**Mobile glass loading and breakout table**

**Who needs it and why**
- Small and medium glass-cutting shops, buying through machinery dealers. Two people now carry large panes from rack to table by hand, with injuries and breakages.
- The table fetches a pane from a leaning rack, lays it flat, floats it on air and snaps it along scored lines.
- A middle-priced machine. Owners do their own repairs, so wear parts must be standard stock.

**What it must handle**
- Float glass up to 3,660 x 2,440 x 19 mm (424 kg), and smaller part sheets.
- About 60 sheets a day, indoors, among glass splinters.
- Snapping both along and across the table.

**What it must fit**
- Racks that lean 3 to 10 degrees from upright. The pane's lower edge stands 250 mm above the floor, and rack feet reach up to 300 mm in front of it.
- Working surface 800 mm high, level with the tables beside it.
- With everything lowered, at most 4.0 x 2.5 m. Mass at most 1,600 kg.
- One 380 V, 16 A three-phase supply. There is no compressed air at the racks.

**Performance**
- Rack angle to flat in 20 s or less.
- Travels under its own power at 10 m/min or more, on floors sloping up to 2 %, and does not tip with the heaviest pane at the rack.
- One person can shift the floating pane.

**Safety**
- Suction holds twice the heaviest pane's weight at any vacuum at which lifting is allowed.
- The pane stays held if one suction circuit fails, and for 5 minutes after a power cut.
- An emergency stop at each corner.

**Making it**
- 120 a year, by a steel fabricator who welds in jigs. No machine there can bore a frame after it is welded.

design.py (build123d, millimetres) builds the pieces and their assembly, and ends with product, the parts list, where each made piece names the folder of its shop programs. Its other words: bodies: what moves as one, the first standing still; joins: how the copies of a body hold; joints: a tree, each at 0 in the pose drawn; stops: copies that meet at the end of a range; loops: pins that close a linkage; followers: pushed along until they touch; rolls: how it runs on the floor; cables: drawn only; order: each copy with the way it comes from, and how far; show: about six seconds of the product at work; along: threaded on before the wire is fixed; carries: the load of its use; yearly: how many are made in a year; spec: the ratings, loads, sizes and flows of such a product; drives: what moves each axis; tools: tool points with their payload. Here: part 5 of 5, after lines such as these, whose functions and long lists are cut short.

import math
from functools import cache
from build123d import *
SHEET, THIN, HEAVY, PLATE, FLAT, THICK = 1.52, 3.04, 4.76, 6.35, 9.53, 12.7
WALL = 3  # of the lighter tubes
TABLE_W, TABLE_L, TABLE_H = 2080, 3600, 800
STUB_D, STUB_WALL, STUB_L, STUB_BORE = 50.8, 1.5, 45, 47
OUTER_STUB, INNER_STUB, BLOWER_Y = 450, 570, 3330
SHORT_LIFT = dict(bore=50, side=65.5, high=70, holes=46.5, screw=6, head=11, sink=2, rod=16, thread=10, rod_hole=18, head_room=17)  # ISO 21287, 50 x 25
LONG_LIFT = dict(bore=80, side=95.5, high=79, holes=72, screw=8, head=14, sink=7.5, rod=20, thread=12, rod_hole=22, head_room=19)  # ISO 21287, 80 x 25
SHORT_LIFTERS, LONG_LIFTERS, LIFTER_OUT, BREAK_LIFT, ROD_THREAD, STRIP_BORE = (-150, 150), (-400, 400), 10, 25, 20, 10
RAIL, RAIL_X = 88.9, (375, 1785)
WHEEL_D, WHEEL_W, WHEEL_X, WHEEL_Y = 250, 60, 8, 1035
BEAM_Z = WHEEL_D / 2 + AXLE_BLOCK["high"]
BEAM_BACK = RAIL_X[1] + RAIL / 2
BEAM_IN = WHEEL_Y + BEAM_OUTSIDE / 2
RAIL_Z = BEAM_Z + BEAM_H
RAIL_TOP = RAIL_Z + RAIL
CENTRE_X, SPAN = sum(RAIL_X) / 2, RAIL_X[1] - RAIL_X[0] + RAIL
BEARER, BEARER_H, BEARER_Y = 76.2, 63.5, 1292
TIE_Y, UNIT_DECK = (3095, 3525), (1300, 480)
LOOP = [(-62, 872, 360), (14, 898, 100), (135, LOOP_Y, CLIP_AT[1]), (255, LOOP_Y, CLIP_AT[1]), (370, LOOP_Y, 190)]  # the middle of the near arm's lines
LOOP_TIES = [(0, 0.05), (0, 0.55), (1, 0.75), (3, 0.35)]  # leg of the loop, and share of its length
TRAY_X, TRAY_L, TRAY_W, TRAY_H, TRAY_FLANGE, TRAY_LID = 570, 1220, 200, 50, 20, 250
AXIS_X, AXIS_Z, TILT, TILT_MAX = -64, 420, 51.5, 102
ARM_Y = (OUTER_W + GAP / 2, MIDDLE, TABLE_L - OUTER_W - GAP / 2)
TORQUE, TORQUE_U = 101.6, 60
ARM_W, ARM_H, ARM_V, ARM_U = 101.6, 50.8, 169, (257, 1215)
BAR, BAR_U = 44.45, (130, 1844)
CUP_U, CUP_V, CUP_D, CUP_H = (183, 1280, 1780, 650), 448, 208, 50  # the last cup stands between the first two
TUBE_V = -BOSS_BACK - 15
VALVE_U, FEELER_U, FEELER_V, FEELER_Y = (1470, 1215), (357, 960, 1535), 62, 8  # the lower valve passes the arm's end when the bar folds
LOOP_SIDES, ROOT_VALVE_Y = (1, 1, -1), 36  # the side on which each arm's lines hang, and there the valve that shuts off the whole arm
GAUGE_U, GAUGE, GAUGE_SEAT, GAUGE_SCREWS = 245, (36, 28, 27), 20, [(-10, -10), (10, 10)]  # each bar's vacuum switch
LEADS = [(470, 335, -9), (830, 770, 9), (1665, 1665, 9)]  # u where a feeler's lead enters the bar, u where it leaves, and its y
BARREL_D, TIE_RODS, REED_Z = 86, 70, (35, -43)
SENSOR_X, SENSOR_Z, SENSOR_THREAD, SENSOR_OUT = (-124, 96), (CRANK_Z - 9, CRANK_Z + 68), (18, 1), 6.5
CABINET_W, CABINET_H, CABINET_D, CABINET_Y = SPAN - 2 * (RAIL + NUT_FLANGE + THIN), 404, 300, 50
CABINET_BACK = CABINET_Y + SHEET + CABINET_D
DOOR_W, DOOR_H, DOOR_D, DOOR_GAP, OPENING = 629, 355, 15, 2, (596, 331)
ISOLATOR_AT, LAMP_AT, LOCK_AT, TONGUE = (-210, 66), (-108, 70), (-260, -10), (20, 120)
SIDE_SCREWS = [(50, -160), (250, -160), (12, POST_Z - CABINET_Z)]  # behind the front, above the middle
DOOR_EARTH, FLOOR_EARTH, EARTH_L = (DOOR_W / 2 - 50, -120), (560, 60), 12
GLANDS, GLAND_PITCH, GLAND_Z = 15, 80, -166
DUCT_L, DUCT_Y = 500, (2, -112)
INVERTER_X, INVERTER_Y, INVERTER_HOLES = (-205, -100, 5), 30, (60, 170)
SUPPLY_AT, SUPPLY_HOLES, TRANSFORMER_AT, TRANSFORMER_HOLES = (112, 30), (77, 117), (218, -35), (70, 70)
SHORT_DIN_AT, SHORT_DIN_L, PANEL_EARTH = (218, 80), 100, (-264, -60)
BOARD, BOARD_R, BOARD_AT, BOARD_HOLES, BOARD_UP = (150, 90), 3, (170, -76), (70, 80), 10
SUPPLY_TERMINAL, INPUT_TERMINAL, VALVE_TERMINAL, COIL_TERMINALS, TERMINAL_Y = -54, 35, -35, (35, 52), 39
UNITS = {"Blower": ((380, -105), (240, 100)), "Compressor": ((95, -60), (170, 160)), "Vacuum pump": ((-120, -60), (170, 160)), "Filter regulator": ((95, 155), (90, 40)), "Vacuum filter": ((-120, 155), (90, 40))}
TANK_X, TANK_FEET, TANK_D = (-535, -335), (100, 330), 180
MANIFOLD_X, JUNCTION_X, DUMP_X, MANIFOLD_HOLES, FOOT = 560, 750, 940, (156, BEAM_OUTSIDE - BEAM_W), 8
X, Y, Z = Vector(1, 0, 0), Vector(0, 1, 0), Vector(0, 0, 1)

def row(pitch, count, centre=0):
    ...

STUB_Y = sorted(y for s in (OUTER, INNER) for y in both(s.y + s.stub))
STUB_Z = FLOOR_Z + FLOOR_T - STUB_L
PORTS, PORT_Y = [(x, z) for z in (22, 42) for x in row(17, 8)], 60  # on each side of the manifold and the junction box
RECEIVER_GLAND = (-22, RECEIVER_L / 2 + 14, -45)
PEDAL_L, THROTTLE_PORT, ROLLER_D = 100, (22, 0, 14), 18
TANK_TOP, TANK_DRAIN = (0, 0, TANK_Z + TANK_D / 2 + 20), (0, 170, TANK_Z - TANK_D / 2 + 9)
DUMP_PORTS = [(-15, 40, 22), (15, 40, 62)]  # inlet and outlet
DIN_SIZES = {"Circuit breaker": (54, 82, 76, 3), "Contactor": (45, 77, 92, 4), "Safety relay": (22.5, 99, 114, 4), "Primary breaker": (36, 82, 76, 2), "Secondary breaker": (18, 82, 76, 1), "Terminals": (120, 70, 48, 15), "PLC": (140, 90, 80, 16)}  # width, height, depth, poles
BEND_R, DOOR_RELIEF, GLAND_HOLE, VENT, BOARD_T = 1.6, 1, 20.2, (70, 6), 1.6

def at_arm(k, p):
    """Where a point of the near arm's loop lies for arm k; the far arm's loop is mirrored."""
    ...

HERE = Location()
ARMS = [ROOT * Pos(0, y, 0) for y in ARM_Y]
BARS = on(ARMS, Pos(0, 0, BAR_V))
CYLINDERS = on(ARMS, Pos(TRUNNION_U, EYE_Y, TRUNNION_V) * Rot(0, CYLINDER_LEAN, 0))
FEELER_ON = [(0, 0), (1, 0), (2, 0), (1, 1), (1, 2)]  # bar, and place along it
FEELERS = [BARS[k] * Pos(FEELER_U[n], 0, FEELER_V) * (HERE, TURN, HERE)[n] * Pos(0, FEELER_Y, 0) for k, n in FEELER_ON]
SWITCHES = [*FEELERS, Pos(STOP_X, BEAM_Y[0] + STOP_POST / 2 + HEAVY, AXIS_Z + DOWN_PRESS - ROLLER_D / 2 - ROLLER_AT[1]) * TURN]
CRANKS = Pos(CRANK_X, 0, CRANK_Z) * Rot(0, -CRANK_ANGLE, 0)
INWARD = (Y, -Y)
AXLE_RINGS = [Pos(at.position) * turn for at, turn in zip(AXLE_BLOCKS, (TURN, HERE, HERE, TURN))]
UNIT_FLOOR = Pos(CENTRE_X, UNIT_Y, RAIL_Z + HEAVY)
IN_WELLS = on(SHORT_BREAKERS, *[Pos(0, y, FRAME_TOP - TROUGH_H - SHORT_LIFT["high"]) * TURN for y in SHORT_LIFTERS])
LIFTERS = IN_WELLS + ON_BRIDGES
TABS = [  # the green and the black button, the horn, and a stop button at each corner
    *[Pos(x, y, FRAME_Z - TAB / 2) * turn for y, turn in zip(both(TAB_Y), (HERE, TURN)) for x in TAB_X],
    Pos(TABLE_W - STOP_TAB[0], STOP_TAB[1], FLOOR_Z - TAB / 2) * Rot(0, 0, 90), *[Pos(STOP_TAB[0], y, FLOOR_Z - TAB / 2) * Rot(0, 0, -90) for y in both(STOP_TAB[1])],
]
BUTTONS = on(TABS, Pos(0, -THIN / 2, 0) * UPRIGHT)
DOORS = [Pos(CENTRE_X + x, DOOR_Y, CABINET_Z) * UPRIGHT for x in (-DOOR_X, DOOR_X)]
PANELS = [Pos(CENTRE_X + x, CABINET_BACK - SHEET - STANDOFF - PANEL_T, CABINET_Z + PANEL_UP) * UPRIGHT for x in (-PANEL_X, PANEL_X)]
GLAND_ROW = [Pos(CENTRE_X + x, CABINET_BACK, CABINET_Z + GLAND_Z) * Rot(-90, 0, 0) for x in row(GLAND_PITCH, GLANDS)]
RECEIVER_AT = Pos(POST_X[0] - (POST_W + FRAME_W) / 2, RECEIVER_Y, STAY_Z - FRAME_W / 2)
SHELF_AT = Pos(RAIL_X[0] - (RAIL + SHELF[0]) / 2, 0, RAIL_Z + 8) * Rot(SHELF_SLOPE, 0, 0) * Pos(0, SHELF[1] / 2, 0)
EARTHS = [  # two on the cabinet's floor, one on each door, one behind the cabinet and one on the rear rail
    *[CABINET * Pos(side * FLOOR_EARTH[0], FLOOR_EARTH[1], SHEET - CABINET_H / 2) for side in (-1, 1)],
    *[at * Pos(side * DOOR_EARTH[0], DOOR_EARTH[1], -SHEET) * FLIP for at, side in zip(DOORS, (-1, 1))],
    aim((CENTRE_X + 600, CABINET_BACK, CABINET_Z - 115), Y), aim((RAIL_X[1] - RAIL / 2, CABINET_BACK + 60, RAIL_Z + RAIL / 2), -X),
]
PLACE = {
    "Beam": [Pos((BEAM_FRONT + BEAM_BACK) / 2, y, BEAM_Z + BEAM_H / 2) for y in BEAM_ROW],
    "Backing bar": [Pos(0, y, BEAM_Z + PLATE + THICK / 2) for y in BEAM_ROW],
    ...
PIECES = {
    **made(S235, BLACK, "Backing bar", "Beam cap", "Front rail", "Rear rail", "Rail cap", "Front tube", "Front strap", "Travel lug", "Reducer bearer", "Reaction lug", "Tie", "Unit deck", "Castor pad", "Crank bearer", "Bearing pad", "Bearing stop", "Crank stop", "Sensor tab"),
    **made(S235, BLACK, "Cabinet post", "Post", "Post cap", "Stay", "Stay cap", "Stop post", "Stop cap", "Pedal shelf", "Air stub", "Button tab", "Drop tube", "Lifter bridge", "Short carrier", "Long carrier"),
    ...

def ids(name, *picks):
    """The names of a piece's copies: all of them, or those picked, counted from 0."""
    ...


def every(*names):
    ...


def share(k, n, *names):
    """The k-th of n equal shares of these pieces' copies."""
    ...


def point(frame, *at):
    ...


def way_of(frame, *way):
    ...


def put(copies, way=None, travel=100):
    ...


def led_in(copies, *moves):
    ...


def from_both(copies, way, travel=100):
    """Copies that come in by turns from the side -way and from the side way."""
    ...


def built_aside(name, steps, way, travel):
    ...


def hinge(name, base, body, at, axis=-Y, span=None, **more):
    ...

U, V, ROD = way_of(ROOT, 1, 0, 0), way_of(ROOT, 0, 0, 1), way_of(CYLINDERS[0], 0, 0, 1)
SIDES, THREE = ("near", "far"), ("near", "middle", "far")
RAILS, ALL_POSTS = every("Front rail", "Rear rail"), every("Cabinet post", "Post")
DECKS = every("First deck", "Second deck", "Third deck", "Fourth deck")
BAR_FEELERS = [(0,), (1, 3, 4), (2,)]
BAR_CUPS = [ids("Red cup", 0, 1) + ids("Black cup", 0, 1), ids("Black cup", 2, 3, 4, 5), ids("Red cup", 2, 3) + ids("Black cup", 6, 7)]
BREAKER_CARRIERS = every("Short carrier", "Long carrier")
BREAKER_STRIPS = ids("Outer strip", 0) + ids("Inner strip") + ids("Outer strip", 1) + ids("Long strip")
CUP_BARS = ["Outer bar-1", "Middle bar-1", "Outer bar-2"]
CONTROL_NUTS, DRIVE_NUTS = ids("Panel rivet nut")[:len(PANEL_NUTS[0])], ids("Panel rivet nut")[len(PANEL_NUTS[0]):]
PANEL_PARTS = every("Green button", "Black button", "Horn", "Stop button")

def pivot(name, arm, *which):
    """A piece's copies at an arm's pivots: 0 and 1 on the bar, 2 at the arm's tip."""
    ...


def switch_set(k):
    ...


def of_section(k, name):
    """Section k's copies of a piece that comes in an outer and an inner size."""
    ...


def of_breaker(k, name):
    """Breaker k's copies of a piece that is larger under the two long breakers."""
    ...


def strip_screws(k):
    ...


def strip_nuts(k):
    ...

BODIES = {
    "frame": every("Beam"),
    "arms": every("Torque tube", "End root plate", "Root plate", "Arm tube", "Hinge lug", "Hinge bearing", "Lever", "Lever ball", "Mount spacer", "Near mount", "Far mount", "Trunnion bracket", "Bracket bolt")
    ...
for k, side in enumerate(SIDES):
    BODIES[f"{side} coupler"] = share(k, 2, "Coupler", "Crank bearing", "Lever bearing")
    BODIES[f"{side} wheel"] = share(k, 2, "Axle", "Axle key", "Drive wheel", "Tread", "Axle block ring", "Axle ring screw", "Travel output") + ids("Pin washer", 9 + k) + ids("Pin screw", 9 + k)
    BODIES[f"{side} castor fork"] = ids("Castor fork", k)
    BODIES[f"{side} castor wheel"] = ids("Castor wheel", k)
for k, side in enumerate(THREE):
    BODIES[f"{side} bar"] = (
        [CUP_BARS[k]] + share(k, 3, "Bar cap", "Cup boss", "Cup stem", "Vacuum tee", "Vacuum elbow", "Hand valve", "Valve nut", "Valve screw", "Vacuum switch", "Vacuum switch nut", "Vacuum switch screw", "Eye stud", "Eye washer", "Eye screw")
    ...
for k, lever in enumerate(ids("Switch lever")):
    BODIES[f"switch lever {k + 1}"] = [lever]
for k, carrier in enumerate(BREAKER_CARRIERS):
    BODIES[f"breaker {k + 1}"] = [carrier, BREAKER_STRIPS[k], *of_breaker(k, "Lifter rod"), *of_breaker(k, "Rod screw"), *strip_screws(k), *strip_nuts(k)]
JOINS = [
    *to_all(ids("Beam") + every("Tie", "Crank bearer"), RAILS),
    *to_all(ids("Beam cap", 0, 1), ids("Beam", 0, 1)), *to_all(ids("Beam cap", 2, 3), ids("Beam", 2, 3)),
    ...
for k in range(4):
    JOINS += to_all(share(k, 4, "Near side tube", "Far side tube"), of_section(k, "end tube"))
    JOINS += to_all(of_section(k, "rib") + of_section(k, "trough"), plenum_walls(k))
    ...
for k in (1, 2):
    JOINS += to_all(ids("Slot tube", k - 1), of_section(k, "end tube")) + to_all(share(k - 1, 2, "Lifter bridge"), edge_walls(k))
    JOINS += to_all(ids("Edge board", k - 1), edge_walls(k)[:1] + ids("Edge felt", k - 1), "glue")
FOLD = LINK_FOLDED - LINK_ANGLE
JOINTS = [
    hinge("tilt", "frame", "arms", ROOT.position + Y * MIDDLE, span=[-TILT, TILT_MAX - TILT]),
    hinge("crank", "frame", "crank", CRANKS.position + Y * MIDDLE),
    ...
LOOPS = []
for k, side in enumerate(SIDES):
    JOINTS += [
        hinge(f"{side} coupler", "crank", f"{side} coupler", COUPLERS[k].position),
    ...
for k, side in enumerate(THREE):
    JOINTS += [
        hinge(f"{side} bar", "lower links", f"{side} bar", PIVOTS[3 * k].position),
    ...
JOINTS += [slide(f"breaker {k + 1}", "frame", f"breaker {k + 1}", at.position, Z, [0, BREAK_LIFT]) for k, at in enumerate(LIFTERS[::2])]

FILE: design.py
# The glass presses a feeler's lever 7 deg in at the cups' plane; the spring that returns it lies inside the switch
JOINTS += [hinge(f"switch lever {n + 1}", f"{THREE[k]} bar", f"switch lever {n + 1}", point(FEELERS[n], -44, -24, 0), way_of(FEELERS[n], 0, 1, 0), [0, 25], holds_by="load") for n, (k, _) in enumerate(FEELER_ON)]
JOINTS += [hinge("switch lever 6", "frame", "switch lever 6", point(SWITCHES[5], -44, -24, 0), -Y, [0, 25])]

# Tilt: 10.1 N m x 762 x 0.89 = 6850 N m at the cranks, and the inverter's limit is set to the reducer's 8000. The linkage gives 1.2 times that at the least, and 3.6 times with the arms flat.
# The heaviest sheet asks about 4100 N m of the cranks at most, at 15 deg; the brake holds 11400. The rating is the least over the swing
# With an outer bar blocked, the other two cylinders twist the link shaft with 1410 N m: 168 MPa, where it yields at 205
DRIVES = [
    {"joint": "tilt", "by": ["Reducer-1", "Reducer output-1"], "rated": 8200, "peak": 9600, "speed": 9, "brake": True},
    {"joint": "reach", "by": ["Cylinder-2", "Piston rod-2"], "rated": 1730, "peak": 1730, "speed": 10},
    *[{"joint": f"{side} wheel", "by": share(k, 2, "Travel gearbox", "Travel output"), "rated": 115, "peak": 170, "speed": 103, "brake": True} for k, side in enumerate(SIDES)],
    *[{"joint": f"breaker {k + 1}", "by": [of_breaker(k, name)[0] for name in ("Lifter", "Lifter rod")], "rated": 2 * force, "peak": 2 * force, "speed": 100} for k, force in enumerate([1120] * 4 + [2900] * 2)],
]


# Order of assembly

def chassis_steps():
    front = [put(ids("Front tube")), *from_both(ids("Front strap"), Y), put(ids("Travel lug"), Z)]
    return [
        put(ids("Beam")), put(ids("Backing bar"), -X, 230), *from_both(ids("Beam cap"), X), put(RAILS, Z), *from_both(ids("Rail cap"), Y), put(ids("Cheek"), Z, 320), *built_aside("front tube", front, -X, 100),
        put(ids("Reducer bearer"), Z), put(ids("Reaction lug"), Z), put(every("Tie", "Castor pad"), -Z), put(ids("Unit deck"), Z, 150),
        put(every("Crank bearer", "Stop post") + ALL_POSTS + ids("Air stub")[4:], Z, 400), put(every("Bearing pad", "Post cap", "Stop cap"), Z), put(ids("Bearing stop"), Z), *from_both(ids("Crank stop"), Y),
        put(ids("Sensor tab"), -Y), *from_both(ids("Stay"), X), put(ids("Stay cap"), -Y), put(ids("Pedal shelf"), -X), put(ids("Switch plate", 5), Y, 50),
        put(ids("Earth stud", 5), -X), put(ids("Front rail nut") + ids("Cabinet nut", 0), X), put(ids("Cabinet nut", 1, 2, 3), -X), put(ids("Receiver nut"), -Z, 40),
        put(ids("Buffer", 0, 1), Z), put(ids("Buffer", 2, 3), way_of(PLACE["Buffer"][2], 0, 0, 1)), put(switch_set(5)[1:3], Y, 50), put(switch_set(5)[3:], Y, 40),
    ]


def wheel_steps(k):
    way = INWARD[k]
    blocks = [share(2 * k + n, 4, "Axle block", "Axle block ring") for n in (0, 1)]
    axle = [
        put(ids("Axle", k)), put(ids("Axle key", 2 * k), Z, 30), put(share(k, 2, "Drive wheel", "Tread"), -way, 160), put(blocks[0], -way, 60), put(blocks[1], way, 320),
        put(ids("Axle ring screw", 2 * k), way_of(AXLE_RINGS[2 * k], -1, 0, 0), 8), put(ids("Axle ring screw", 2 * k + 1), way_of(AXLE_RINGS[2 * k + 1], -1, 0, 0), 8),
        put(ids("Axle key", 2 * k + 1), Z, 30), put(share(k, 2, "Travel gearbox", "Travel output", "Travel motor", "Travel arm"), way, 130), put(ids("Pin washer", 9 + k), way), put(ids("Pin screw", 9 + k), way),
    ]
    return [
        put(share(k, 2, "Castor plate", "Castor fork", "Castor wheel"), -Z), *[led_in(share(2 * k, 4, "Castor bolt")[n:n + 1] + share(2 * k + 1, 4, "Castor bolt")[n:n + 1], -18 * Z, 120 * way) for n, way in enumerate((-Y, Y))],
        *built_aside(f"{SIDES[k]} axle", axle, -Z, 200), put(share(k, 2, "Axle block washer"), -Z, 40), put(share(k, 2, "Axle block bolt"), -Z, 55), put(ids("Gearbox bolt", k), way), put(ids("Gearbox nut", k), -way, 40),
    ]


def tilt_drive_steps():
    back, up = way_of(CRANKS, -1, 0, 0), way_of(CRANKS, 0, 0, 1)
    shaft = [
        put(ids("Crank shaft")), put(ids("Reducer key"), up, 30), put(every("Reducer", "Reducer output", "Tilt motor"), -Y, 520), put(ids("Hub screw", 2), back, 200),
        *[put(share(k, 2, "Crank block", "Crank block ring"), -way, 160) for k, way in enumerate(INWARD)], put(ids("Crank key", 0, 1), up, 30), put(ids("Crank key", 2, 3), -up, 30),
        *from_both(ids("Crank"), Y), *from_both(ids("Crank pin"), Y), put(ids("Hub screw", 0, 1), back, 40), put(ids("Crank ring screw"), -back, 40),
    ]
    for k, way in enumerate(INWARD):
        coupler = [put(ids("Coupler", k)), *[put(share(k, 2, f"{end} bearing", f"{end} ball"), -way, 40) for end in ("Crank", "Lever")]]
        shaft += [*built_aside(f"{SIDES[k]} coupler", coupler, -way, 100), put(ids("Crank washer", k), -way), put(ids("Pin screw", 11 + k), -way)]
    return [
        *built_aside("crank shaft", shaft, Z, 500), put(ids("Crank block washer"), Z, 40), put(ids("Crank block bolt"), Z, 60),
        *[led_in(copies, -70 * Y, 420 * X, 400 * Z) for copies in (ids("Lever pin", 2), ids("Keeper screw", 4))], *[led_in([switch], 15 * Y, 100 * X * side, 250 * Z) for switch, side in zip(ids("Proximity switch"), (-1, -1, 1))],
    ]


def link_shaft_steps():
    """The shaft and its links are a weldment of their own; the split bearings are laid round it when it is painted."""
    pairs = [step for k in (2, 1, 0) for step in from_both(ids("Lower link", k, 5 - k), Y, 1200)]
    return [put(ids("Link shaft")), *pairs, *from_both(ids("Shaft bush"), V, 40), put(ids("Grease nipple"), V, 40)]


def arm_steps():
    tips = [copy for k in range(3) for copy in pivot("Pivot bush", k, 2)]
    tubes = [step for k in range(3) for step in built_aside(f"{THREE[k]} arm tube", [put(ids("Arm tube", k)), put(pivot("Pivot sleeve", k, 2), -Y, 130)], V, 100)]
    unit = [
        put(ids("Torque tube")), put(ids("Root plate"), U + V, 200), *from_both(ids("End root plate"), Y), put(every("Hinge lug", "Lever"), -U - V, 200), put(ids("Shaft seat"), V), *tubes,
        put(ids("Mount spacer"), -Y), put(ids("Near mount"), -Y), put(ids("Far mount"), -V),
        *[put(share(k, 2, "Hinge bearing", "Hinge ball"), -Y, 50) for k in range(2)], *from_both(tips, Y, 40),
        *built_aside("link shaft", link_shaft_steps(), way_of(PLACE["Lower link"][0], 1, 0, 0), 120), put(ids("Bush screw"), V),
    ]
    tray = [put(ids("Cable tray", 0)), put(ids("Cable tray", 1), Y), put(ids("Tray lid"), Z)]
    return [
        *built_aside("arm unit", unit, Z, 500), put(ids("Hinge spacer"), -X, 150), *from_both(ids("Hinge pin"), Y, 230), *from_both(ids("Lever pin", 0, 1), -Y, 65),
        *from_both(ids("Keeper screw", 0, 1), Y, 25), *from_both(ids("Keeper screw", 2, 3), -Y, 25),
        *[led_in(ids("Crank guard", k), 250 * X, -180 * way, 500 * Z) for k, way in enumerate(INWARD)], put(ids("Guard screw"), -Z, 300),
        *[put(share(k, 3, "Arm valve", "Arm valve knob"), -U) for k in range(3)], put(ids("Arm valve screw"), -U), *built_aside("cable tray", tray, -Z, 100), put(ids("Tray screw"), -Z),
    ]


def bar_steps(k):
    bar = [
        put([CUP_BARS[k]]), *from_both(share(k, 3, "Bar cap"), U), put(share(k, 3, "Cup boss") + ids("Switch plate", *BAR_FEELERS[k]), V),
        put(pivot("Pivot sleeve", k, 0, 1) + ids("Eye stud", k), -Y, 130), *from_both(pivot("Pivot bush", k, 0, 1), Y, 40), put(share(k, 3, "Cup stem"), V), put(BAR_CUPS[k], V),
        put(share(k, 3, "Vacuum tee", "Vacuum elbow", "Valve nut", "Vacuum switch nut"), -V), put(share(k, 3, "Hand valve", "Valve knob"), -V), put(ids("Vacuum switch", k), -V), put(share(k, 3, "Valve screw", "Vacuum switch screw"), -V),
    ]
    for n in BAR_FEELERS[k]:
        bar += [put(copies, way_of(SWITCHES[n], 0, -1, 0)) for copies in (switch_set(n)[1:3], switch_set(n)[3:])] + from_both(ids("Grommet", 2 * n, 2 * n + 1), -V, 20)
    cylinder = [put(share(k, 3, "Cylinder", "Trunnion", "Piston rod")), put(share(k, 3, "Throttle"), way_of(CYLINDERS[k], 1, 0, 0)), put(ids("Rod sleeve", k), ROD)]
    cylinder += [put(ids("Reed switch"), way_of(CYLINDERS[k], 1, 1, 0), 40)] * (k == 1) + from_both(share(k, 3, "Trunnion bracket"), Y)
    return [
        *built_aside(f"{THREE[k]} bar", bar, V, 200), *from_both(share(k, 3, "Upper link"), Y),
        put(share(k, 3, "Link pin"), Y, 150), put(pivot("Pin washer", k, 0, 1, 2), -Y), put(pivot("Pin screw", k, 0, 1, 2), -Y),
        *[put(ids(name, k), -Y) for name in ("Rod end", "Eye washer", "Eye screw")],
        *built_aside(f"{THREE[k]} cylinder", cylinder, -ROD, 280), put(ids("Bracket bolt", 4 * k, 4 * k + 1), -Y), put(ids("Bracket bolt", 4 * k + 2, 4 * k + 3), Y),
    ]


def breaker_steps(k):
    return [
        *[put(list(pair), -Z) for pair in zip(of_breaker(k, "Lifter"), of_breaker(k, "Lifter rod"))], put(of_breaker(k, "Lifter screw"), -Z),
        put([BREAKER_CARRIERS[k]], Z), put(of_breaker(k, "Rod screw") + strip_nuts(k), Z), put([BREAKER_STRIPS[k]], Z), put(strip_screws(k), Z),
    ]


def section_steps(k):
    """The frame is welded whole and painted; only then do nuts, breakers, boards and felt go on."""
    inner, tabs = k in (1, 2), [ids("Button tab", 0, 1, 4, 5) + ids("Drop tube"), [], [], ids("Button tab", 2, 3, 6)][k]
    steps = [put(share(k, 4, "Near side tube", "Far side tube")), *from_both(of_section(k, "end tube"), X)]
    if inner:
        steps += [put(ids("Slot tube", k - 1), Z), put(share(k - 1, 2, "Lifter bridge"), -Z)]
    steps += [put(of_section(k, "rib") + of_section(k, "trough"), Z), put(share(k, 4, "Lifter well"), -Z), put(of_section(k, "floor"), -Z), put(ids("Air stub", k) + tabs, -Z)]
    steps += [put(share(k, 4, "Section nut"), -Z), put(share(k, 4, "Deck nut"), Z), *breaker_steps(k)]
    if inner:
        steps += [*breaker_steps(k + 3), put(ids("Edge board", k - 1), Z), put(ids("Edge felt", k - 1), Z)]
    steps += [put([DECKS[k]], Z), put(of_section(k, "felt"), Z), put(share(k, 4, "Deck screw"), Z)]
    return [*built_aside(f"section {k + 1}", steps, Z, 300), led_in(share(2 * k, 8, "Section screw"), -30 * Z, -120 * Y), led_in(share(2 * k + 1, 8, "Section screw"), -30 * Z, 120 * Y)]


def panel_earth_steps(k):
    return [put(ids("Panel stud", k), Y), put(ids("Toothed washer", k), -Y), put(ids("Earth nut", len(EARTHS) + k), -Y)]


def cabinet_steps():
    control = [
        put(ids("Control panel")), put(CONTROL_NUTS, -Y), *panel_earth_steps(0), put(every("Upper DIN rail", "Lower DIN rail", "Board standoff") + ids("Duct", 0), -Y), put(ids("Standoff nut"), Y), put(ids("Rail screw")[:6], -Y), put(ids("Relay board"), -Y), put(ids("Board screw"), -Y),
        put(every("Circuit breaker", "Contactor", "Safety relay", "Terminals", "PLC"), -Y),
    ]
    drive = [
        put(ids("Drive panel")), put(DRIVE_NUTS, -Y), *panel_earth_steps(1), put(every("Tilt inverter", "Travel inverter", "Transformer", "Power supply", "Short DIN rail") + ids("Duct", 1), -Y, 150),
        put(ids("Drive screw") + ids("Rail screw")[6:], -Y, 150), put(ids("Supply screw"), Y), put(every("Primary breaker", "Secondary breaker"), -Y),
    ]
    box = [
        put(ids("Cabinet shell")), *from_both(ids("Cabinet side"), X), put(ids("Weld standoff") + ids("Earth stud", 0, 1), -Y, 320), put(ids("Earth stud", 4), Y), put(ids("Cabinet front"), -Y), put(ids("Hinge foot"), -Y),
        led_in(ids("Earth nut", 0, 1), 50 * Z, -150 * Y), put(ids("Earth nut", 4), Y),
        put(ids("Gland"), Y), led_in(ids("Gland nut"), -30 * Y, 50 * Z, GLAND_PITCH / 2 * X, -350 * Y), *built_aside("control panel", control, -Y, 320), *built_aside("drive panel", drive, -Y, 320), put(ids("Panel screw"), -Y),
    ]
    left = [
        put(ids("Left door")), put(ids("Hinge head", 0, 1), -X), put(ids("Door tongue") + ids("Earth stud", 2), Y), put(ids("Earth nut", 2), Y),
        put(every("Isolator plate", "Isolator knob"), -Y), put(ids("Isolator"), Y), put(ids("Isolator screw"), -Y), put(ids("Lamp"), -Y), put(ids("Panel nut", len(TABS)), Y),
    ]
    right = [
        put(ids("Right door")), put(ids("Hinge head", 2, 3), X), put(ids("Earth stud", 3), Y), put(ids("Earth nut", 3), Y), put(every("Lock barrel", "Lock handle"), -Y), put(ids("Lock nut"), Y),
    ]
    side_screws = [led_in(ids(name, 3 * k + n), 30 * way, 60 * way + (40 - y) * Y - z / 4 * Z, -150 * Y) for k, way in enumerate((X, -X)) for n, (y, z) in enumerate(SIDE_SCREWS) for name in ("Cabinet washer", "Cabinet screw")]
    hung, reached = (16 * Z, -150 * Y), (30 * Y, -250 * X, -150 * Y)
    opened = {copy: list(-400 * Y) for copy in BODIES["right door"] + BODIES["lock"]}  # the right door is swung open while the left one is hung
    return [
        *built_aside("cabinet", box, -Y, 400), led_in(ids("Cabinet shim"), 70 * Z, -400 * Y), *side_screws,
        {"group": "right door", "steps": right}, led_in(["@right door"], *hung), led_in(ids("Lock cam"), *reached), led_in(ids("Cam screw"), *reached),
        {"group": "left door", "steps": left}, {**led_in(["@left door"], *hung), "aside": opened}, put(ids("Earth nut", 5), -X, 40),
    ]


ORDER = [
    *chassis_steps(), *wheel_steps(0), *wheel_steps(1),
    put(every(*UNITS, "Tank", "Manifold", "Junction box"), Z, 600), put(ids("Unit screw") + ids("Manifold screw")[:8], Z, 30), put(ids("Unit nut"), -Z),
    put(every("Safety valve", "Vacuum gauge"), Z), put(ids("Drain cock"), Y),
    *tilt_drive_steps(), *arm_steps(), put(every("Dump valve", "Brake resistor"), Z, 600), put(ids("Manifold screw")[8:], Z, 30),
    *[step for k in range(3) for step in bar_steps(k)], *[step for k in range(4) for step in section_steps(k)], *cabinet_steps(),
    *[step for k, at in enumerate(BUTTONS) for step in (put([PANEL_PARTS[k]], way_of(at, 0, 0, 1)), put(ids("Panel nut", k), way_of(at, 0, 0, -1), 50))],
    put(every("Receiver", "Receiver lid"), -X), led_in(ids("Receiver screw"), -90 * Z, -150 * X), put(ids("Pedal"), -X), put(ids("Pedal screw"), way_of(SHELF_AT, 0, 0, 1)), put(every("Handset", "Handset keys"), Z),
    *from_both(ids("Hose clip"), Y), *from_both(ids("Clip screw"), Y), {"put": ids("Cable tie"), "in_place": "tied"},
]


# Cables and tubes
# The long runs lie in the cable tray or are tied along the rails. Worm clamps hold the hoses on their stubs, and ring lugs the earth wires; these are left out

BLACK_LEAD, GREY_LEAD, EARTH_WIRE, AIR, VACUUM = "black rubber", "#a9abae plastic", "#9fc22a plastic", "#2a62d8 plastic", "#f04a2c plastic"
STEP = 24  # between neighbours in a run
LAYER_Z = [BEAM_Z - TRAY_H + 8 + 12 * n for n in range(3)]  # in the tray
OVER_TRAY, DROP_Y = BEAM_Z + 56, ARM_Y[0] + TRAY_LID / 2 + 14  # the height at which lines cross the tray, and the gap beside its first lid
POWER_LANES, LEAD_LANES = row(12, 2, TRAY_X - 87), row(7, 6, TRAY_X + 77)
BUNDLE = [(2, -5.5), (1.5, 3.5), (-7.5, 0), (10, 0), (-4.5, 8), (7, 6.5), (-4.5, -9.5), (1, 10), (8, -6.5)]  # two air tubes, vacuum, three feelers, vacuum switch, two reed switches


def lay(body, frame, r, *corners):
    """The stations of a run on one body: straight from corner to corner, with bends of radius r."""
    points = [Vector(point(frame, *c)) for c in corners]
    ways = [(b - a).normalized() for a, b in zip(points, points[1:])]
    stations = [(points[0], ways[0])]
    for p, a, b in zip(points[1:], ways, ways[1:]):
        back = r * math.tan(math.radians(a.get_angle(b) / 2))
        stations += [(p - a * back, a), (p + b * back, b)]
    stations += [(points[-1], ways[-1])]
    return [[body, list(p), list(way)] for k, (p, way) in enumerate(stations) if k == 0 or (p - stations[k - 1][0]).length > 2]


def cable(d, finish, *runs):
    return {"d": d, "finish": finish, "through": [station for run in runs for station in run]}


def fixed(d, finish, *corners):
    return cable(d, finish, lay("frame", HERE, 3.3 * d, *corners))


def port(unit_x, side, k):
    return Vector(unit_x + PORTS[k][0], WHEEL_Y + side * PORT_Y, RAIL_Z + PORTS[k][1])


def out_of_tray(unit_x, k):
    """The lane of the line to port k on a unit's far side, and its last corners, up from the tray."""
    end, (layer, column) = port(unit_x, 1, k), divmod(k, 8)
    if unit_x == MANIFOLD_X:
        lane, y, across = end.X, BEAM_IN + 35 * (1 + layer), []
    else:
        lane, y = LEAD_LANES[column], BEAM_IN + 10 + 8 * column + 50 * layer
        across = [(lane, y, BEAM_Z + 22), (end.X, y, OVER_TRAY + 10)]
    return Vector(lane, y, LAYER_Z[layer]), [*across, (end.X, y, end.Z), end]


def by_tray(unit_x, k, y, z):
    """Down into the tray at y, from the height z, and along it to port k."""
    lane, rise = out_of_tray(unit_x, k)
    return [(lane.X, y, z), (lane.X, y, lane.Z), lane, *rise]


def hanging_loop(k, n):
    """The corners of line n in arm k's bundle and its places in the ties, from below the tilt axis to the front rail."""
    (out, side), corners = BUNDLE[n], [Vector(p) for p in LOOP]
    normals = [(b - a).cross(Y).normalized() for a, b in zip(corners, corners[1:])]
    mitres = [(a + b) / (1 + a.dot(b)) for a, b in zip(normals[:1] + normals, normals + normals[-1:])]
    line = [at_arm(k, p + out * mitre + side * Y) for p, mitre in zip(corners, mitres)]
    for leg, share in LOOP_TIES[::-1]:
        line.insert(leg + 1, at_arm(k, corners[leg] + (corners[leg + 1] - corners[leg]) * share + out * normals[leg] + side * Y))
    return line


def down_from_arm(k, n, d, past_axis=None, before=()):
    """Line n's way from arm k past the tilt axis and through the hanging loop, to the manifold or the junction box."""
    side, loop = LOOP_SIDES[k], hanging_loop(k, n)
    unit_x, column = (MANIFOLD_X, n) if n < 3 else (JUNCTION_X, n - 3 if k == 1 else n // 6)
    past_axis = past_axis or [(8 - 5 * (n % 3), side * (52 + 4 * n), 85), (-10 - 5 * (n % 3), side * (72 + 4 * n), 25)]
    if k:
        home = by_tray(unit_x, column + 8 * (k == 1), loop[-1].Y, OVER_TRAY)
    else:
        end = port(unit_x, -1, column)
        home = [(end.X, loop[-1].Y, loop[-1].Z), (end.X, loop[-1].Y, end.Z), end]
    return lay("arms", ARMS[k], 3.3 * d, *before, *past_axis) + lay("frame", HERE, 3.3 * d, *loop, *home)


def through_arm(k, y):
    """Into the arm's open tip, past the sleeve and the rod, out between the root plates and over the link shaft."""
    v = ARM_V - ARM_H / 2 + WALL + 4.02
    return lay("arms", ARMS[k], 40, (1272, y - 14, 85), (1272, y - 4, v), (1225, y, v), (1150, y, v), (300, y, ARM_V + 10), (235, y, ARM_V + 12), (135, y, 228), (40, y, 222), (18, y, 150))


def over_shaft(lane):
    """A bar's leads are tied to the air tubes where these pass over the link shaft, and stay clear of it when the bar folds."""
    return [(55, lane, 215), (20, lane, 195)]


def cylinder_tube(k, n):
    x, _, z = THROTTLE_PORT
    at_cylinder = lay(f"{THREE[k]} cylinder", PLACE["Throttle"][2 * k + n], 27, (x - 8, 0, z), (x + 30, 0, z), (x + 30, 0, z + 60))
    return cable(8, AIR, at_cylinder, through_arm(k, 14 + 12 * n), down_from_arm(k, n, 8))


def reed_lead(n):
    at_cylinder = lay("middle cylinder", CYLINDERS[1], 14, (29, 45, REED_Z[n] + 9), (110, 45, REED_Z[n] + 9))
    return cable(4, GREY_LEAD, at_cylinder, through_arm(1, 1 + 6 * n), down_from_arm(1, 7 + n, 4))


def vacuum_tube(k):
    """From the top cup through both hand valves, the tees, the bar's vacuum switch and the arm's valve."""
    behind_bar = lay(f"{THREE[k]} bar", BARS[k], 40, (CUP_U[2], 0, TUBE_V), (CUP_U[0] - 30, 0, TUBE_V))
    u, y = TORQUE_U + TUBE_V + BAR / 2, LOOP_SIDES[k] * ROOT_VALVE_Y
    return cable(10, VACUUM, behind_bar, down_from_arm(k, 2, 10, [(75, y, 240), (u - 10, y, 205), (u, y, 120), (u, y, -15), (u - 45, 2 * y, -25)]))


def vacuum_lead(k):
    lane, behind = 31, -BAR / 2 - 10
    run = [(GAUGE_U - 10, GAUGE[1] / 2, behind), (GAUGE_U - 10, lane, behind), (CUP_U[0] - 60, lane, behind)]
    return cable(4, GREY_LEAD, lay(f"{THREE[k]} bar", BARS[k], 13, *run), down_from_arm(k, 6, 4, before=over_shaft(lane)))


def feeler_lead(k, n):
    """Feeler n's lead arcs into the bar, and leaves it on the back."""
    (enters, leaves, y), way, behind = LEADS[n], (1, -1, 1)[n], -BAR / 2 - 7
    arc = [(FEELER_U[n] + way * 47, way * (FEELER_Y - 13), FEELER_V), (enters, y, FEELER_V + 12)]
    inside = [(enters, y, 0), (leaves, y, 0)] if leaves < enters else []
    lane = (-17, 17, 24)[n]
    run = [(leaves, y, behind - 14), (leaves - 45, lane, behind - 4), (CUP_U[0] - 60, lane, behind)]
    return cable(5, GREY_LEAD, lay(f"{THREE[k]} bar", BARS[k], 16.5, *arc, *inside, *run), down_from_arm(k, 3 + n, 5, before=over_shaft(lane)))


def lifter_tube(n):
    """Each tube runs along under the table to where it can drop: into the tray, or beside the manifold."""
    fitting = (SHORT_LIFT if n < len(IN_WELLS) else LONG_LIFT)["side"] / 2 + 16
    start, out = (Vector(point(LIFTERS[n], fitting + reach, 0, 9)) for reach in (0, 45))
    y, k = [(562, 3), (574, 4), (1190, 13), (1178, 14), (2100, 11), (2200, 12), (2985, 3), (2997, 4), (890, 5), (890, 6), (2700, 5), (2700, 6)][n]
    turn = Vector(out.X, y, out.Z)
    lead = [start, out, turn] if abs(y - out.Y) > 54 else [start, out, turn + X * 40]
    if n < 2:
        end = port(MANIFOLD_X, -1, k)
        return fixed(8, AIR, *lead, (end.X, y, out.Z), (end.X, y, LAYER_Z[0]), (end.X, DROP_Y, LAYER_Z[0]), (end.X, DROP_Y, end.Z), end)
    if n in (2, 3, 8, 9):
        end, z = port(MANIFOLD_X, 1 if n < 4 else -1, k), RAIL_Z + 64 + 10 * (n % 2)
        return fixed(8, AIR, *lead, (lead[-1].X, y, z), (end.X, y, z), (end.X, end.Y + math.copysign(30, y - end.Y), end.Z), end)
    z = out.Z if n < len(IN_WELLS) else RAIL_TOP + 12 * (n % 2)
    return fixed(8, AIR, *lead, *[(lead[-1].X, y, z)] * (z != out.Z), *by_tray(MANIFOLD_X, k, y, z))


def on_deck(*corners):
    return [Vector(point(UNIT_FLOOR, *c)) for c in corners]


def air_units():
    """Compressor, receiver, regulator, dump valve, manifold; and pump, filter, reservoir, manifold."""
    tubes, edge = [], -275
    inlet, outlet = (Vector(point(PLACE["Dump valve"][0], *at)) for at in DUMP_PORTS)
    for n, (pump, cleaner) in enumerate((("Compressor", "Filter regulator"), ("Vacuum pump", "Vacuum filter"))):
        (px, py), (fx, fy), tank, high = UNITS[pump][0], UNITS[cleaner][0], TANK_X[n], 290 + 2 * STEP * n
        delivery = [(px, py + 135, 200), (px, py + 172, 200), (px, py + 172, high)]
        near_port, far_port = ([(tank, y, high), (tank, y, TANK_TOP[2])] for y in (-60, 60))
        left, right = ([(fx + side * 48, fy, 138), (fx + side * 88, fy, 138)] for side in (-1, 1))
        if n == 0:
            end, y = port(MANIFOLD_X, 1, 15), BEARER_Y - 12
            main = on_deck(*left, (left[1][0], fy, high - STEP), (left[1][0], edge - STEP, high - STEP))
            main += by_tray(MANIFOLD_X, 15, main[-1].Y, main[-1].Z)[:2] + [(end.X, y, LAYER_Z[1]), (end.X, y, OVER_TRAY - 15), (inlet.X, y, OVER_TRAY - 15), (inlet.X, y, inlet.Z), inlet]
            dumped = [outlet, (outlet.X, y - 30, outlet.Z), (end.X, y - 30, outlet.Z), (end.X, end.Y + 45, end.Z), end]
            tubes += [(AIR, corners) for corners in (on_deck(*delivery, *far_port), on_deck(*near_port[::-1], (right[1][0], fy, high + STEP), *right[::-1]), main, dumped)]
        else:
            main = on_deck(*near_port[::-1], (tank, edge, high))
            main += by_tray(MANIFOLD_X, 7, main[-1].Y, main[-1].Z)
            tubes += [(VACUUM, corners) for corners in (on_deck(*delivery, (right[1][0], fy, high), *right[::-1]), on_deck(*left, (left[1][0], fy, high), *far_port), main)]
    return [fixed(10, finish, *corners) for finish, corners in tubes]


def on_panel(k, x, y, z):
    return Vector(point(PANELS[k], x, y, z))


def terminal(name, k, pole, side):
    """A rail device's terminal: side 1 is its upper row, -1 its lower."""
    width, height, depth, poles = DIN_SIZES[name]
    return Vector(point(PLACE[name][k], row(width / poles, poles)[pole], side * (height - 14) / 2, 0.7 * depth - 4))


def through_gland(k, y, end, shift=0):
    """From behind gland k into the cabinet, across at y and into end from the front."""
    at = GLAND_ROW[k].position + X * shift
    return [(at.X, y, at.Z), (end.X, y, end.Z), end]


def behind(k, y, shift=0):
    at = GLAND_ROW[k].position + X * shift
    return Vector(at.X, y, at.Z)


def under_inverter(k, n):
    end = on_panel(1, INVERTER_X[n] + 18, INVERTER_Y - 75, 95)
    return [behind(k, end.Y), end - Z * 50, end]


def board_terminal(x, side):
    return on_panel(0, BOARD_AT[0] + x, BOARD_AT[1] + side * TERMINAL_Y, BOARD_UP + BOARD_T + 10)


def jumper(a, b, d=4, y=195):
    """Wires in the cabinet, from the front of one terminal to the front of another."""
    return fixed(d, BLACK_LEAD, a, (a.X, y, a.Z), (b.X, y, b.Z), b)


def ducted(a, b, d=3):
    """Wires between two terminals that face the control panel's duct."""
    duct = on_panel(0, 0, DUCT_Y[0], 25)
    ends = [[end, (end.X, front, end.Z), (end.X, front, duct.Z), (end.X, duct.Y, duct.Z)] for end in (a, b) for front in [min(end.Y - 18, duct.Y - 32)]]
    return fixed(d, BLACK_LEAD, *ends[0], *ends[1][::-1])


def to_door(d, corners, at):
    """Leads that cross the left door's hinge in a loop and end on the back of a part in the door."""
    on_door = lay("left door", DOORS[0], 3.3 * d, (-DOOR_W / 2 + 60, at[1] - 130, -50), (-DOOR_W / 2 + 60, at[1] - 60, at[2] - 42), (at[0], at[1], at[2] - 42), at)
    return cable(d, BLACK_LEAD, lay("frame", HERE, 3.3 * d, *corners), on_door)


def to_cabinet(lane, layer, y, k):
    """Down into the tray at y, along it, and from its near end up to gland k."""
    turn, z, x = 560 - 9 * k, OVER_TRAY + 14 * (k % 2), behind(k, 0).X
    return [(lane, y, LAYER_Z[layer]), (lane, turn, LAYER_Z[layer]), (lane, turn, z), (x, turn, z), (x, turn - 50, behind(k, 0).Z)] if k > 5 else [(lane, y, LAYER_Z[layer]), (lane, turn, LAYER_Z[layer]), (x, turn - 40, behind(k, 0).Z)]


def power_cables():
    tilt_box, y = Vector(point(PLACE["Tilt motor"][0], -0.28 * 180, 110, 90)), BEARER_Y + 30
    cables = [fixed(11, BLACK_LEAD, tilt_box, (tilt_box.X, tilt_box.Y, RAIL_Z + 50), (900, y, RAIL_Z + 10), (820, y, OVER_TRAY + 4), (POWER_LANES[1], y, OVER_TRAY + 4), *to_cabinet(POWER_LANES[1], 2, y, 9), *under_inverter(9, 0))]
    for k, way in enumerate(INWARD):
        box = Vector(point(PLACE["Travel motor"][k], way.Y * 0.28 * 145, 92, 80))
        y = box.Y + way.Y * 60
        cables += [fixed(9, BLACK_LEAD, box, (box.X, y, box.Z), (300, y, OVER_TRAY), (POWER_LANES[k], y, OVER_TRAY), *to_cabinet(POWER_LANES[k], 2 - k, y, 10 + k), *under_inverter(10 + k, 1 + k))]
    for k, (name, at) in enumerate((("Vacuum pump", (0, -120, 90)), ("Compressor", (0, -120, 90)), ("Blower", (0, -55, 295)))):
        start, y, (lane, layer) = Vector(point(PLACE[name][0], *at)), TIE_Y[0] - 70 + 12 * k, ((0, 1), (0, 0), (1, 0))[k]
        z = RAIL_Z + 12 * k
        cables += [fixed(9, BLACK_LEAD, start, (start.X, y, start.Z), (start.X, y, z), (POWER_LANES[lane], y, z), *to_cabinet(POWER_LANES[lane], layer, y, 6 + k), *through_gland(6 + k, 150 + 12 * k, terminal("Contactor", 3 - k, 1, -1)))]
    resistor = Vector(point(PLACE["Brake resistor"][0], -50, -20, FOOT + 56))
    return cables + [fixed(7, BLACK_LEAD, resistor, (resistor.X, DROP_Y + 14, resistor.Z), (LEAD_LANES[5], DROP_Y + 14, OVER_TRAY + 30), *to_cabinet(LEAD_LANES[5], 0, DROP_Y + 14, 12), *through_gland(12, 160, on_panel(1, INVERTER_X[0], INVERTER_Y - 35, 125)))]


def back_of(k, out=0):
    """Behind the button or horn on tab k."""
    return Vector(point(BUTTONS[k], 0, 0, -42 - out))


def along_rail(start, x, z, y):
    """From a corner under the table down to a rail's side, and along it to y."""
    return [(x, start.Y, start.Z), (x, start.Y, z), (x, y, z)]


def from_receiver(shift, y, end):
    start, x = Vector(point(RECEIVER_AT, *RECEIVER_GLAND)) + Z * shift, behind(0, 0, shift).X
    return fixed(6, GREY_LEAD, start, (start.X, 440, start.Z), (x, 440, start.Z), behind(0, 440, shift), *through_gland(0, y, end, shift))


def stop_loop():
    """Both channels run through the four stop buttons and the receiver's stop relay, in series."""
    front, rear, high = RAIL_X[0] + RAIL / 2 + 3.5, BEAM_BACK + 8, RAIL_Z + 60
    cables = []
    for far, near, x, z, k, shift, pole in ((6, 5, front, high, 2, -3, 2), (3, 4, rear, RAIL_TOP + 8, 13, 3, 3)):
        on_near, on_far, over = back_of(near, 50), back_of(far, 50), Z * 5
        cables += [
            fixed(6, GREY_LEAD, back_of(far), on_far, *along_rail(on_far, x, z, 420), (x, 420, on_near.Z + 5), (on_near.X, 420, on_near.Z + 5), on_near + over, back_of(near) + over),
            fixed(6, GREY_LEAD, back_of(near) - over, on_near - over, (on_near.X, 405, on_near.Z - 5), (behind(k, 0, shift).X, 405, on_near.Z - 5), behind(k, 405, shift), *through_gland(k, 120, terminal("Safety relay", 0, pole, -1), shift)),
        ]
    return cables + [from_receiver(3, 190, terminal("Safety relay", 0, 2, -1))]


def signal_cables():
    def plc(pole):
        return terminal("PLC", 0, pole, -1)

    green, black, horn = (back_of(k) for k in range(3))
    pedal, down = Vector(point(SHELF_AT, 0, PEDAL_L / 2 + 10, PLATE / 2 + 16)), Vector(point(SWITCHES[5], 47, -13, 0))
    valves, box, down_port = port(MANIFOLD_X, -1, 15), port(JUNCTION_X, -1, 6), port(JUNCTION_X, 1, 2)
    coil, pressure = (Vector(point(PLACE["Dump valve"][0], *at)) for at in ((0, -18, 105), (-64, 0, 58)))
    pressure_port, rail = port(JUNCTION_X, 1, 14), RAIL_X[0] + RAIL / 2 + 3.5
    cables = [
        from_receiver(-3, 200, plc(0)),
        fixed(5, GREY_LEAD, pedal, point(SHELF_AT, 0, 135, 16), (345, 170, 425), (400, 130, 370), (400, 460, 352), behind(1, 460, -3) + Z * 59, behind(1, 460, -3), *through_gland(1, 215, plc(3), -3)),
        fixed(5, GREY_LEAD, green, (green.X, 130, green.Z), (green.X + 60, 480, green.Z - 12), (behind(1, 0, 3).X, 480, green.Z - 12), behind(1, 480, 3), *through_gland(1, 205, terminal("Safety relay", 0, 1, -1), 3)),
        fixed(5, GREY_LEAD, black, (black.X, 130, black.Z), (black.X - 120, 160, black.Z - 20), (black.X - 120, 390, black.Z - 20), (behind(13, 0, -3).X, 390, black.Z - 20), behind(13, 390, -3), *through_gland(13, 130, plc(14), -3)),
        fixed(5, GREY_LEAD, horn, back_of(2, 110), *along_rail(back_of(2, 110), rail, RAIL_Z + 48, 425), behind(2, 425, 3), *through_gland(2, 180, plc(12), 3)),
        fixed(8, GREY_LEAD, valves, (valves.X, DROP_Y, valves.Z), *to_cabinet(valves.X, 0, DROP_Y, 3), *through_gland(3, 205, board_terminal(VALVE_TERMINAL, -1))),
        fixed(11, GREY_LEAD, box, (box.X, DROP_Y, box.Z), (LEAD_LANES[1], DROP_Y, OVER_TRAY), *to_cabinet(LEAD_LANES[1], 0, DROP_Y, 4), *through_gland(4, 190, plc(8))),
        fixed(6, GREY_LEAD, coil, (coil.X, DROP_Y, coil.Z), (LEAD_LANES[3], DROP_Y, coil.Z), *to_cabinet(LEAD_LANES[3], 0, DROP_Y, 5), *through_gland(5, 165, terminal("Safety relay", 0, 3, 1))),
        fixed(4, GREY_LEAD, pressure, pressure - X * 22, (pressure.X - 22, BEAM_IN + 8, pressure_port.Z), (pressure_port.X, BEAM_IN + 8, pressure_port.Z), pressure_port),
        fixed(5, GREY_LEAD, down, down - X * 22, (down.X - 22, down.Y, 290), (200, WHEEL_Y, 290), (300, 1122, 360), (down_port.X, 1122, 360), (down_port.X, 1122, down_port.Z), down_port),
    ]
    for k, at in enumerate(PLACE["Proximity switch"]):
        back, end, y = Vector(point(at, 0, 0, 55 - SENSOR_OUT)), port(JUNCTION_X, 1, (6, 7, 15)[k]), BEARER_Y + BEARER / 2 + 10 + 7 * k
        cables += [fixed(5, GREY_LEAD, back, (back.X, y, back.Z), (back.X, y, end.Z), (end.X, y, end.Z), end)]
    return cables


def cabinet_wires():
    inverters = [on_panel(1, x, INVERTER_Y - 55, 125) for x in INVERTER_X]
    transformer, supply = on_panel(1, *TRANSFORMER_AT, 80), on_panel(1, SUPPLY_AT[0], SUPPLY_AT[1] - 70, 17)
    main, hinge_side = terminal("Circuit breaker", 0, 1, 1), CENTRE_X - CABINET_W / 2 + 45
    lamp, floor = supply + X * 5, GLAND_ROW[0].position.Z - 20
    mains = [(2440, -160, 6), (2395, 200, 6), (2425, 400, 6), (2385, 500, 50), (2150, 520, 190), (1900, 520, 215), (behind(14, 0).X, 520, 215), behind(14, 470), behind(14, 140), (1500, 105, floor), (hinge_side + 20, 200, floor), (hinge_side + 20, 110, floor + 40)]
    feeds = [terminal("Circuit breaker", k, 1, 1) for k in range(1, 4)] + [terminal("Primary breaker", 0, 0, 1)]
    return [
        to_door(12, mains, (ISOLATOR_AT[0], ISOLATOR_AT[1] - 15, -SHEET - 70)),
        to_door(8, [main, main - Y * 60, (hinge_side, main.Y - 60, main.Z - 60), (hinge_side, main.Y - 60, floor + 70), (hinge_side, 120, floor + 70)], (ISOLATOR_AT[0], ISOLATOR_AT[1] + 15, -SHEET - 70)),
        to_door(4, [lamp, (lamp.X, 180, lamp.Z), (hinge_side, 180, floor + 40)], (*LAMP_AT, -42)),
        # The isolator's feed goes on from breaker to breaker by their upper, incoming terminals
        *[jumper(terminal("Circuit breaker", k, 2, 1), feed, y=215 - 8 * k) for k, feed in enumerate(feeds)],
        *[ducted(terminal("Circuit breaker", k, 1, -1), terminal("Contactor", k, 0, -1)) for k in range(4)],
        *[jumper(terminal("Contactor", 0, 1 + k, 1), at + X * 20, 7, 140 + 10 * k) for k, at in enumerate(inverters)],
        *[jumper(terminal("PLC", 0, 13 + k, 1), at - X * 20, 5, 170 + 6 * k) for k, at in enumerate(inverters)],
        jumper(terminal("Primary breaker", 0, 1, -1), transformer + X * 20 + Z * 12, y=220), jumper(transformer - X * 20 + Z * 12, terminal("Secondary breaker", 0, 0, -1), y=228),
        jumper(terminal("Secondary breaker", 0, 0, 1), supply + X * 30, y=212), jumper(transformer - X * 20 - Z * 12, supply + X * 40, 3, 228), jumper(supply - X * 20, terminal("Terminals", 0, 12, -1), y=125),
        ducted(terminal("Terminals", 0, 10, 1), terminal("PLC", 0, 1, 1)), ducted(terminal("Terminals", 0, 8, 1), terminal("Safety relay", 0, 0, -1)),
        # The safety relay tells the PLC, and feeds contactor 1 and the relay board
        jumper(terminal("Safety relay", 0, 0, 1), terminal("PLC", 0, 6, 1), 3, 205), jumper(terminal("Safety relay", 0, 1, 1), terminal("Contactor", 0, 0, 1), 3, 212), jumper(terminal("Safety relay", 0, 2, 1), board_terminal(SUPPLY_TERMINAL, 1), 3, 198),
        ducted(terminal("PLC", 0, 10, 1), board_terminal(INPUT_TERMINAL, 1)), ducted(terminal("PLC", 0, 8, 1), terminal("Contactor", 3, 3, -1)),
        *[jumper(board_terminal(x, -1), terminal("Contactor", 1 + k, 3, -1), 3, 225 - 5 * k) for k, x in enumerate(COIL_TERMINALS)],
    ]

def earth_wires():
    """From the mains lead to the cabinet's stud, and on to both panels, the transformer's secondary, both doors and the chassis."""
    def tip(k, out=0):
        return Vector(point(EARTHS[k], 0, 0, 8 + out))

    mains, studs = behind(14, CABINET_BACK - 10) + Z * 4, [on_panel(k, *PANEL_EARTH, 9) for k in range(2)]
    secondary = on_panel(1, TRANSFORMER_AT[0] + 20, TRANSFORMER_AT[1] - 12, 80)
    wires = [fixed(3, EARTH_WIRE, mains, mains - Y * 30, (tip(1).X, tip(1).Y, mains.Z + 30), tip(1)), fixed(3, EARTH_WIRE, tip(4), (tip(4).X, tip(5).Y, tip(4).Z), (tip(4).X, tip(5).Y, tip(5).Z), tip(5))]
    wires += [fixed(3, EARTH_WIRE, tip(1), tip(1, 25 + 6 * k), (stud.X, 225, tip(1, 25 + 6 * k).Z), (stud.X, 225, stud.Z), stud) for k, stud in enumerate(studs)]
    wires += [fixed(3, EARTH_WIRE, secondary, (secondary.X, 185, secondary.Z), (secondary.X, 185, studs[1].Z - 30), (studs[1].X, 185, studs[1].Z - 30), (studs[1].X, 225, studs[1].Z), studs[1])]
    for k, side in enumerate((-1, 1)):
        x, y = side * DOOR_EARTH[0], DOOR_EARTH[1]
        on_door = lay(("left door", "right door")[k], DOORS[k], 10, (x - side * 40, y + 60, -50), (x, y + 30, -50), (x, y, -50), (x, y, -SHEET - 8))
        wires += [cable(3, EARTH_WIRE, lay("frame", HERE, 10, tip(k), tip(k, 30), tip(k, 40) - side * 70 * X + 30 * Y, tip(k, 90) - side * 80 * X), on_door)]
    return wires


BLOWER_MOUTH = Vector(point(PLACE["Blower"][0], 140, BLOWER_Y - PLACE["Blower"][0].position.Y, 330))
CABLES = [
    *[cylinder_tube(k, n) for k in range(3) for n in range(2)], *[vacuum_tube(k) for k in range(3)], *[feeler_lead(k, n) for k, n in FEELER_ON],
    *[vacuum_lead(k) for k in range(3)], *[reed_lead(n) for n in range(2)],
    *[lifter_tube(n) for n in range(len(LIFTERS))], *air_units(),
    *[fixed(54, "dark grey plastic", (RAIL_X[1], y, RAIL_TOP + STUB_L), (RAIL_X[1], y, STUB_Z)) for y in STUB_Y],
    fixed(54, "dark grey plastic", BLOWER_MOUTH, (RAIL_X[1], BLOWER_Y, BLOWER_MOUTH.Z), (RAIL_X[1], BLOWER_Y, RAIL_TOP + STUB_L)),
    *power_cables(), *signal_cables(), *stop_loop(), *cabinet_wires(), *earth_wires(),
]

BREAKERS_AT = [{f"breaker {k + 1}": lift for k in range(4)} for lift in (BREAK_LIFT, 0)]
UPRIGHT_AT, MID_SWING, FLAT_AT = TILT_MAX - TILT, 20 - TILT, -TILT
FLOWS = [
    {"of": "air", "bar": 0.03, "in": [RAIL_X[1], BLOWER_Y, RAIL_TOP + STUB_L - 5], "out": [RAIL_X[1], STUB_Y[0], RAIL_TOP + STUB_L - 5], "bore": 45},
    {"of": "air", "bar": 0.85, "in": point(ARMS[0], CUP_U[2], 0, CUP_V - 20), "out": point(BARS[0], CUP_U[2] - 20, 0, TUBE_V), "bore": 6},
]
product = {
    "name": "Mobile three-arm glass loading and breakout table",
    "yearly": 120,
    "pieces": PIECES,
    "bodies": BODIES,
    "joins": JOINS,
    "joints": JOINTS,
    "loops": LOOPS,
    "followers": [{"joint": "switch lever 6", "between": ["Switch lever-6", "Torque tube-1"], "toward": -1}],
    "stops": [{"joint": "tilt", "at": FLAT_AT, "between": ["Torque tube-1", "Buffer-1"]}, {"joint": "tilt", "at": UPRIGHT_AT, "between": ["Crank-1", "Buffer-3"]}],
    "drives": DRIVES,
    "tools": [{"on": BAR_CUPS[1][1], "at": point(ARMS[1], CUP_U[1], 0, CUP_V), "payload_kg": 424}],
    "rolls": {"along": list(X), "wheels": [[f"{side} {wheel}", ids(tyre)[k]] for wheel, tyre in (("wheel", "Tread"), ("castor wheel", "Castor wheel")) for k, side in enumerate(SIDES)]},
    # Supply rails
    #   380 V, three phases and earth, 16 A: the 12 mm mains lead, through the isolator in the left door to the incoming side of five breakers, side by side:
    #     the inverters (set to 9 A), blower (3.4 A), compressor (1.9 A) and vacuum pump (1.5 A), each with its contactor, and the transformer's primary (D 1 A)
    #   230 V, 0.9 A: the control transformer, one pole earthed and the other through a C 1 A breaker; it feeds only the power supply
    #   24 V, 6.5 A: the power supply, through the row of terminals to PLC, safety relay, sensors, receiver and lamp
    #   24 V behind the safety relay: contactor 1, the dump valve, and the relay board (fused at 3.15 A)
    #   Earth: the mains lead's core to a stud in the cabinet, wires to both panels, both doors and the chassis, and a core in each motor's cable
    # Motors, brakes and valves
    #   Tilt, 1.5 kW, 3.7 A: the 4.1 A inverter behind contactor 1; an 11 mm cable, with two cores from the inverter's brake relay. A 7 mm cable to the resistor that takes the 700 W of lowering
    #   Travel, 2 x 0.37 kW, 1.1 A: a 2.3 A inverter each behind contactor 1; 9 mm cables, with the brakes' cores
    #   Blower and compressor: contactors 2 and 3, their coils on the relay board. Vacuum pump: contactor 4, its coil on the PLC. 9 mm cables
    #   Reach out and in, release (three coils), short breakers, and each long breaker: the relay board, by an 8 mm cable to the manifold; the cups' coils are powered to let go
    #   Horn: the PLC, by a 5 mm lead
    # The PLC's 24 inputs
    #   Five glass feelers, the arms-down switch, three proximity switches at the crank, two reed switches on the middle cylinder, a vacuum switch on each bar
    #   and the air's pressure switch: 4 and 5 mm leads to the junction box, and an 11 mm cable from there
    #   The safety relay's signal; the black button and the pedal: 5 mm leads; six relays of the radio receiver: a 6 mm cable. The handset runs on its own cells
    # Stop: a button at each corner and the receiver's stop relay (6 mm leads) lie in both channels of the safety relay, which the green button resets. It drops contactor 1,
    #   the relay board and the dump valve: the brakes fall in, the reach valve shuts, the breakers fall, and the cups cannot be released. The vacuum pump runs on
    # Interlocks: the arms lift only while each arm under glass has its vacuum, and the horn sounds if one loses it; a check valve for each arm keeps the other two, which hold 1.9 times the sheet in plain shear.
    #   The tilt runs only while its key is held. The blower is off while arms or wheels are driven.
    #   With glass on the cups they pass the mid-swing switch (30 to 10 deg) downward only with the bars out and 5 bar of air. The breakers rise only with the arms down and the bars in
    "cables": CABLES,
    "order": ORDER,
    # The bars fetch the sheet and draw it off the stack; they go out again before it nears the table's edge
    "show": [
        {"move": {"tilt": UPRIGHT_AT, "reach": FOLD, "roll": -400}, "seconds": 1.1},
        {"move": {"tilt": UPRIGHT_AT, "reach": 0}, "seconds": 0.4},
        {"move": {"tilt": UPRIGHT_AT, "reach": FOLD}, "seconds": 0.4},
        {"move": {"tilt": MID_SWING, "reach": FOLD, "roll": 0}, "seconds": 1.6},
        {"move": {"tilt": MID_SWING, "reach": 0}, "seconds": 0.4},
        {"move": {"tilt": FLAT_AT, "reach": 0}, "seconds": 0.7},
        {"move": {"tilt": FLAT_AT, "reach": FOLD}, "seconds": 0.4},
        {"move": BREAKERS_AT[0], "seconds": 0.3},
        {"move": {**BREAKERS_AT[1], "breaker 5": BREAK_LIFT}, "seconds": 0.3},
        {"move": {"breaker 5": 0, "breaker 6": BREAK_LIFT}, "seconds": 0.3},
        {"move": {"breaker 6": 0}, "seconds": 0.3},
    ],
    "carries": [{"on": every("Outer felt", "Inner felt"), "newtons": 4160}],
    "spec": {"grams": 1_300_000, "size": [None, TABLE_L, None], "volts": 380, "watts": 5500, "flows": FLOWS},
}
